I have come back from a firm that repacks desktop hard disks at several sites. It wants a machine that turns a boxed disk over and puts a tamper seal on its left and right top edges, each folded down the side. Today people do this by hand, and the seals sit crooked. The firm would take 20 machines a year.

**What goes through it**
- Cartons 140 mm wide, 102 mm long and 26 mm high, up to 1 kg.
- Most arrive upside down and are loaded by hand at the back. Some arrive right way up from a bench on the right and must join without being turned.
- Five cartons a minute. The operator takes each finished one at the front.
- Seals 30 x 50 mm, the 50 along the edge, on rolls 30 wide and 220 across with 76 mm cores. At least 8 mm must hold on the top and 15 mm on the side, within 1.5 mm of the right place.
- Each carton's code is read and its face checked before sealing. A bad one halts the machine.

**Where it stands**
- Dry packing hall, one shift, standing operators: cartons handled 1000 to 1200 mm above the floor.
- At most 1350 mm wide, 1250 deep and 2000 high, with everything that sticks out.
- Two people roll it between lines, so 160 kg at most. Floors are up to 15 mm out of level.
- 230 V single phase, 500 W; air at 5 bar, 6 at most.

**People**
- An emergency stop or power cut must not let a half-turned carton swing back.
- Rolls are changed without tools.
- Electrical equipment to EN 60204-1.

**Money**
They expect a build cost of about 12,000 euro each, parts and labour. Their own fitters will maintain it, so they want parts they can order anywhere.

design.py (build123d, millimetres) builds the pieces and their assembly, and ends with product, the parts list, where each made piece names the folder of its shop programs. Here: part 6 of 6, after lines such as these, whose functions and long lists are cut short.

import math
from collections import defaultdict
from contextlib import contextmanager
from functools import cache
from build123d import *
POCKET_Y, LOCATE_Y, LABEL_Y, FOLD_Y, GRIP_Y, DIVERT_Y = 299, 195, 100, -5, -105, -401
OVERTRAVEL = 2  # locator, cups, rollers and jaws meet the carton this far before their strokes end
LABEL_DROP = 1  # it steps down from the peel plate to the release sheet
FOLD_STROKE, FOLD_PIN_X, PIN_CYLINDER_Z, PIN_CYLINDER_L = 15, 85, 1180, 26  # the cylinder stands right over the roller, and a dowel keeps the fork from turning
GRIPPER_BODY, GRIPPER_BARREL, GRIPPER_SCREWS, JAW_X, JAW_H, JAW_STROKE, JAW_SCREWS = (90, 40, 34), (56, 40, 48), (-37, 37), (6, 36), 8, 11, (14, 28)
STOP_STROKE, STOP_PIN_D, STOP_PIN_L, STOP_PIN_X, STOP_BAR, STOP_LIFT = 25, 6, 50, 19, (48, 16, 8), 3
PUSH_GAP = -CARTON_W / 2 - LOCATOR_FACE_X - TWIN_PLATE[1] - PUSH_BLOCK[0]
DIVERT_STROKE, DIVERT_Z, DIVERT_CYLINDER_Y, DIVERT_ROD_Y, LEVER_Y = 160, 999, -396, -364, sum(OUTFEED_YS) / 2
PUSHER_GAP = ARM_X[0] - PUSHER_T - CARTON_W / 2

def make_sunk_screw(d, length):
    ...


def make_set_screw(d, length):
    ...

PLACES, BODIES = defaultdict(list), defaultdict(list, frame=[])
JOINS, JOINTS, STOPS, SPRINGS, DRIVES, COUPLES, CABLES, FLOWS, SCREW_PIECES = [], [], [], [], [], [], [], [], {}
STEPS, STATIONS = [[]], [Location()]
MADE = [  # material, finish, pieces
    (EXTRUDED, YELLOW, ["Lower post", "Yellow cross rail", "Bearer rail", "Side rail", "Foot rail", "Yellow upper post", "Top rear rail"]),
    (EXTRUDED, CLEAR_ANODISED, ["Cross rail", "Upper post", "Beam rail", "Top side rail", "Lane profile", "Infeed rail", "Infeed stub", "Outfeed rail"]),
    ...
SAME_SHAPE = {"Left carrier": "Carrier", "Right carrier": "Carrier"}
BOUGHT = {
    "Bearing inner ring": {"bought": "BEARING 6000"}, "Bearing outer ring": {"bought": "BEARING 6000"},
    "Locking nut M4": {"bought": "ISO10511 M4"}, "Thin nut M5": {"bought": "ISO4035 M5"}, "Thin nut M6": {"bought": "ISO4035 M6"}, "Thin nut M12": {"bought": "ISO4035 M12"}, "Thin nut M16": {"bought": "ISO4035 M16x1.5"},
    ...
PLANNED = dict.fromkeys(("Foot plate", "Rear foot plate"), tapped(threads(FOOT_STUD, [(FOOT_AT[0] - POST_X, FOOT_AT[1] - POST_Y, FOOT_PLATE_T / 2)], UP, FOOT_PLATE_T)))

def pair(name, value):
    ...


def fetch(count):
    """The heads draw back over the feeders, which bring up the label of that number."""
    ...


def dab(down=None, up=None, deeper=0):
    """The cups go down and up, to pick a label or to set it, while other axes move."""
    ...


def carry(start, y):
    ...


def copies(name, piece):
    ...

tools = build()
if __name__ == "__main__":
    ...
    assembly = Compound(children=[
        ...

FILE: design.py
        *copies("Set screw M4x8, thread lock", make_set_screw(4, 8)),  # Set screw M4x8, thread lock
        *copies("Set screw M5x6, thread lock", make_set_screw(5, 6)),  # Set screw M5x6, thread lock
        *copies("Set screw M6x8, thread lock", make_set_screw(6, 8)),  # Set screw M6x8, thread lock
        *copies("Set screw M6x20, thread lock", make_set_screw(6, 20)),  # Set screw M6x20, thread lock
        *copies("Sunk screw M3x12, thread lock", make_sunk_screw(3, 12)),  # Sunk screw M3x12, thread lock
        *copies("Sunk screw M3x30, thread lock", make_sunk_screw(3, 30)),  # Sunk screw M3x30, thread lock
        *copies("Sunk screw M4x16, thread lock", make_sunk_screw(4, 16)),  # Sunk screw M4x16, thread lock
        *copies("Sunk screw M4x20", make_sunk_screw(4, 20)),  # Sunk screw M4x20
        *copies("Sunk screw M4x30", make_sunk_screw(4, 30)),  # Sunk screw M4x30
        *copies("Sunk screw M5x16", make_sunk_screw(5, 16)),  # Sunk screw M5x16
        *copies("Sunk screw M5x16, thread lock", make_sunk_screw(5, 16)),  # Sunk screw M5x16, thread lock
        *copies("Sunk screw M5x25", make_sunk_screw(5, 25)),  # Sunk screw M5x25
        *copies("Sunk screw M5x40", make_sunk_screw(5, 40)),  # Sunk screw M5x40
        *copies("Sunk screw M6x20", make_sunk_screw(6, 20)),  # Sunk screw M6x20
        *copies("Sunk screw M6x25", make_sunk_screw(6, 25)),  # Sunk screw M6x25
        *copies("Sunk screw M8x30", make_sunk_screw(8, 30)),  # Sunk screw M8x30
    ])

    product = {
        "name": "Carton turnover and two-side seal labelling machine",
        "yearly": 20,
        "pieces": {**{name: {"folder": SAME_SHAPE.get(name, name).lower().replace(" ", "_"), "material": material, "finish": finish, **PLANNED.get(name, {})}
                      for material, finish, names in MADE for name in names}, **BOUGHT, **SCREW_PIECES},
        "bodies": dict(BODIES),
        "joins": JOINS,
        "joints": JOINTS,
        "stops": STOPS,
        "springs": SPRINGS,
        "couples": COUPLES,
        "drives": DRIVES,
        "tools": tools,
        # Supply rails
        #   230 V AC, 2.2 A: mains inlet, isolator, residual-current breaker C6, then the power supply and the contactors.
        #   Earth, 1.5 mm2: from the inlet to the earth terminals, whose feet bond rail and back plate; a lead of its own to box, door, table, power supply, speed controller and gear motor.
        #   24 V DC, 10 A: power supply and fuse terminals; 4 A for controller, safety relay, screen, Ethernet switch, camera, scanner, sensor hubs and lamp (2.6 A), 2 A for the valves (1.2 A).
        #   Switched by two contactors in series: 230 V to the speed controller, and 24 V through the 8 A fuse to the three stepper drivers (2, 2 and 1 A) and the brake (0.85 A).
        #   Air, 5 bar, 6 at most: slide valve, filter regulator, dump valve, valve bank, by 8 mm tube.
        # Drives
        #   Left and right feed motors (3 A) and wheel motor (set to 1.5 A): stepper drivers 1 to 3 (4.2 A), 4 x 0.75 mm2; pulses from the controller.
        #   Wheel brake: the brake output of driver 3, 2 x 0.5 mm2; it opens once the motor holds, and closes when the driver loses its supply.
        #   Gear motor (0.45 A): speed controller, 4 x 0.75 mm2, and a lead for the tachogenerator; run, creep and brake signals from the controller.
        #   The belt slows to 20 mm/s ahead of each station and is braked at its eye, within 0.5 mm; at the labels the carton rests on the stop pins.
        #   Each cylinder and the vacuum ejector: its own valve, 4 mm tubes; each coil (0.1 A) on a controller output, 2 x 0.25 mm2. The fold rollers run on time.
        #   Each fold cylinder's tube passes an in-line flow control: one needle meters the air in, the other lets it out against the return spring.
        # Inputs
        #   Rear sensor hub 1 to 10: wheel home, pocket and locator eyes, switches of locator, stop, left head (both ends) and left press, and both vacuum switches.
        #   Front sensor hub 1 to 10: stop, gripper, lane end and outfeed eyes, switches of gripper, right press, right head and diverter (both ends). Each hub has a trunk to the controller.
        #   Camera and scanner: each a lead for supply and trigger from the controller, and one for data to the Ethernet switch, which is linked to the controller.
        #   A bad code, an open carton or a label that the cups miss halts the machine, and the operator takes that carton out.
        #   Label fibres: amplifiers 1 and 2, then the controller. Stop button, the start button's first contact, screen and lamp: the controller.
        #   Emergency stop: two channels to the safety relay, which drops both contactors and the dump valve, so that the brake closes and all cylinders vent, and tells the controller.
        #   Reset: the start button's second contact, in series with the contactors' mirror contacts; a first press resets the relay, and only a second starts the cycle.
        "cables": CABLES,
        "order": STEPS[0],
        "show": [
            {"move": {**fetch(1), "stop": STOP_STROKE}, "seconds": 0.5},
            *dab(deeper=LABEL_DROP),
            {"move": pair("head", 0), "seconds": 0.5},
            *dab({"right jaw": JAW_STROKE, **pair("fold", FOLD_STROKE)}, {"stop": 0}),
            {"move": {**fetch(2), **carry(POCKET_Y, LOCATE_Y)}, "seconds": 0.5},
            *dab({"locator": PUSH_GAP, **pair("fold", OVERTRAVEL)}, {"locator": 0}, deeper=LABEL_DROP),
            {"move": carry(LABEL_Y, FOLD_Y - 15), "seconds": 0.13},
            {"move": {**pair("head", 0), **carry(POCKET_Y, LABEL_Y), "stop": STOP_STROKE, "wheel": 60}, "seconds": 0.8},
            *dab({"right jaw": OVERTRAVEL, **pair("fold", FOLD_STROKE)}, {"right jaw": JAW_STROKE, "stop": 0}),
            {"move": carry(POCKET_Y, FOLD_Y + 30), "seconds": 0.3},
            {"move": {**carry(POCKET_Y, FOLD_Y), **pair("fold", OVERTRAVEL)}, "seconds": 0.12},
            {"move": {**carry(POCKET_Y, GRIP_Y), "wheel": 120}, "seconds": 0.8},
            {"move": {"right jaw": OVERTRAVEL}, "seconds": 0.18},
            {"move": {"right jaw": JAW_STROKE}, "seconds": 0.18},
            {"move": carry(LABEL_Y, DIVERT_Y), "seconds": 0.41},
            {"move": {"diverter": PUSHER_GAP}, "seconds": 0.06},
            {"move": {"diverter": DIVERT_STROKE, "leading carton": DIVERT_STROKE - PUSHER_GAP, "wheel": 180}, "seconds": 0.8},
        ],
        "spec": {"grams": 125000, "size": [1200, None, 1785], "volts": 230, "watts": 500, "flows": FLOWS},  # the mass is an estimate
    }
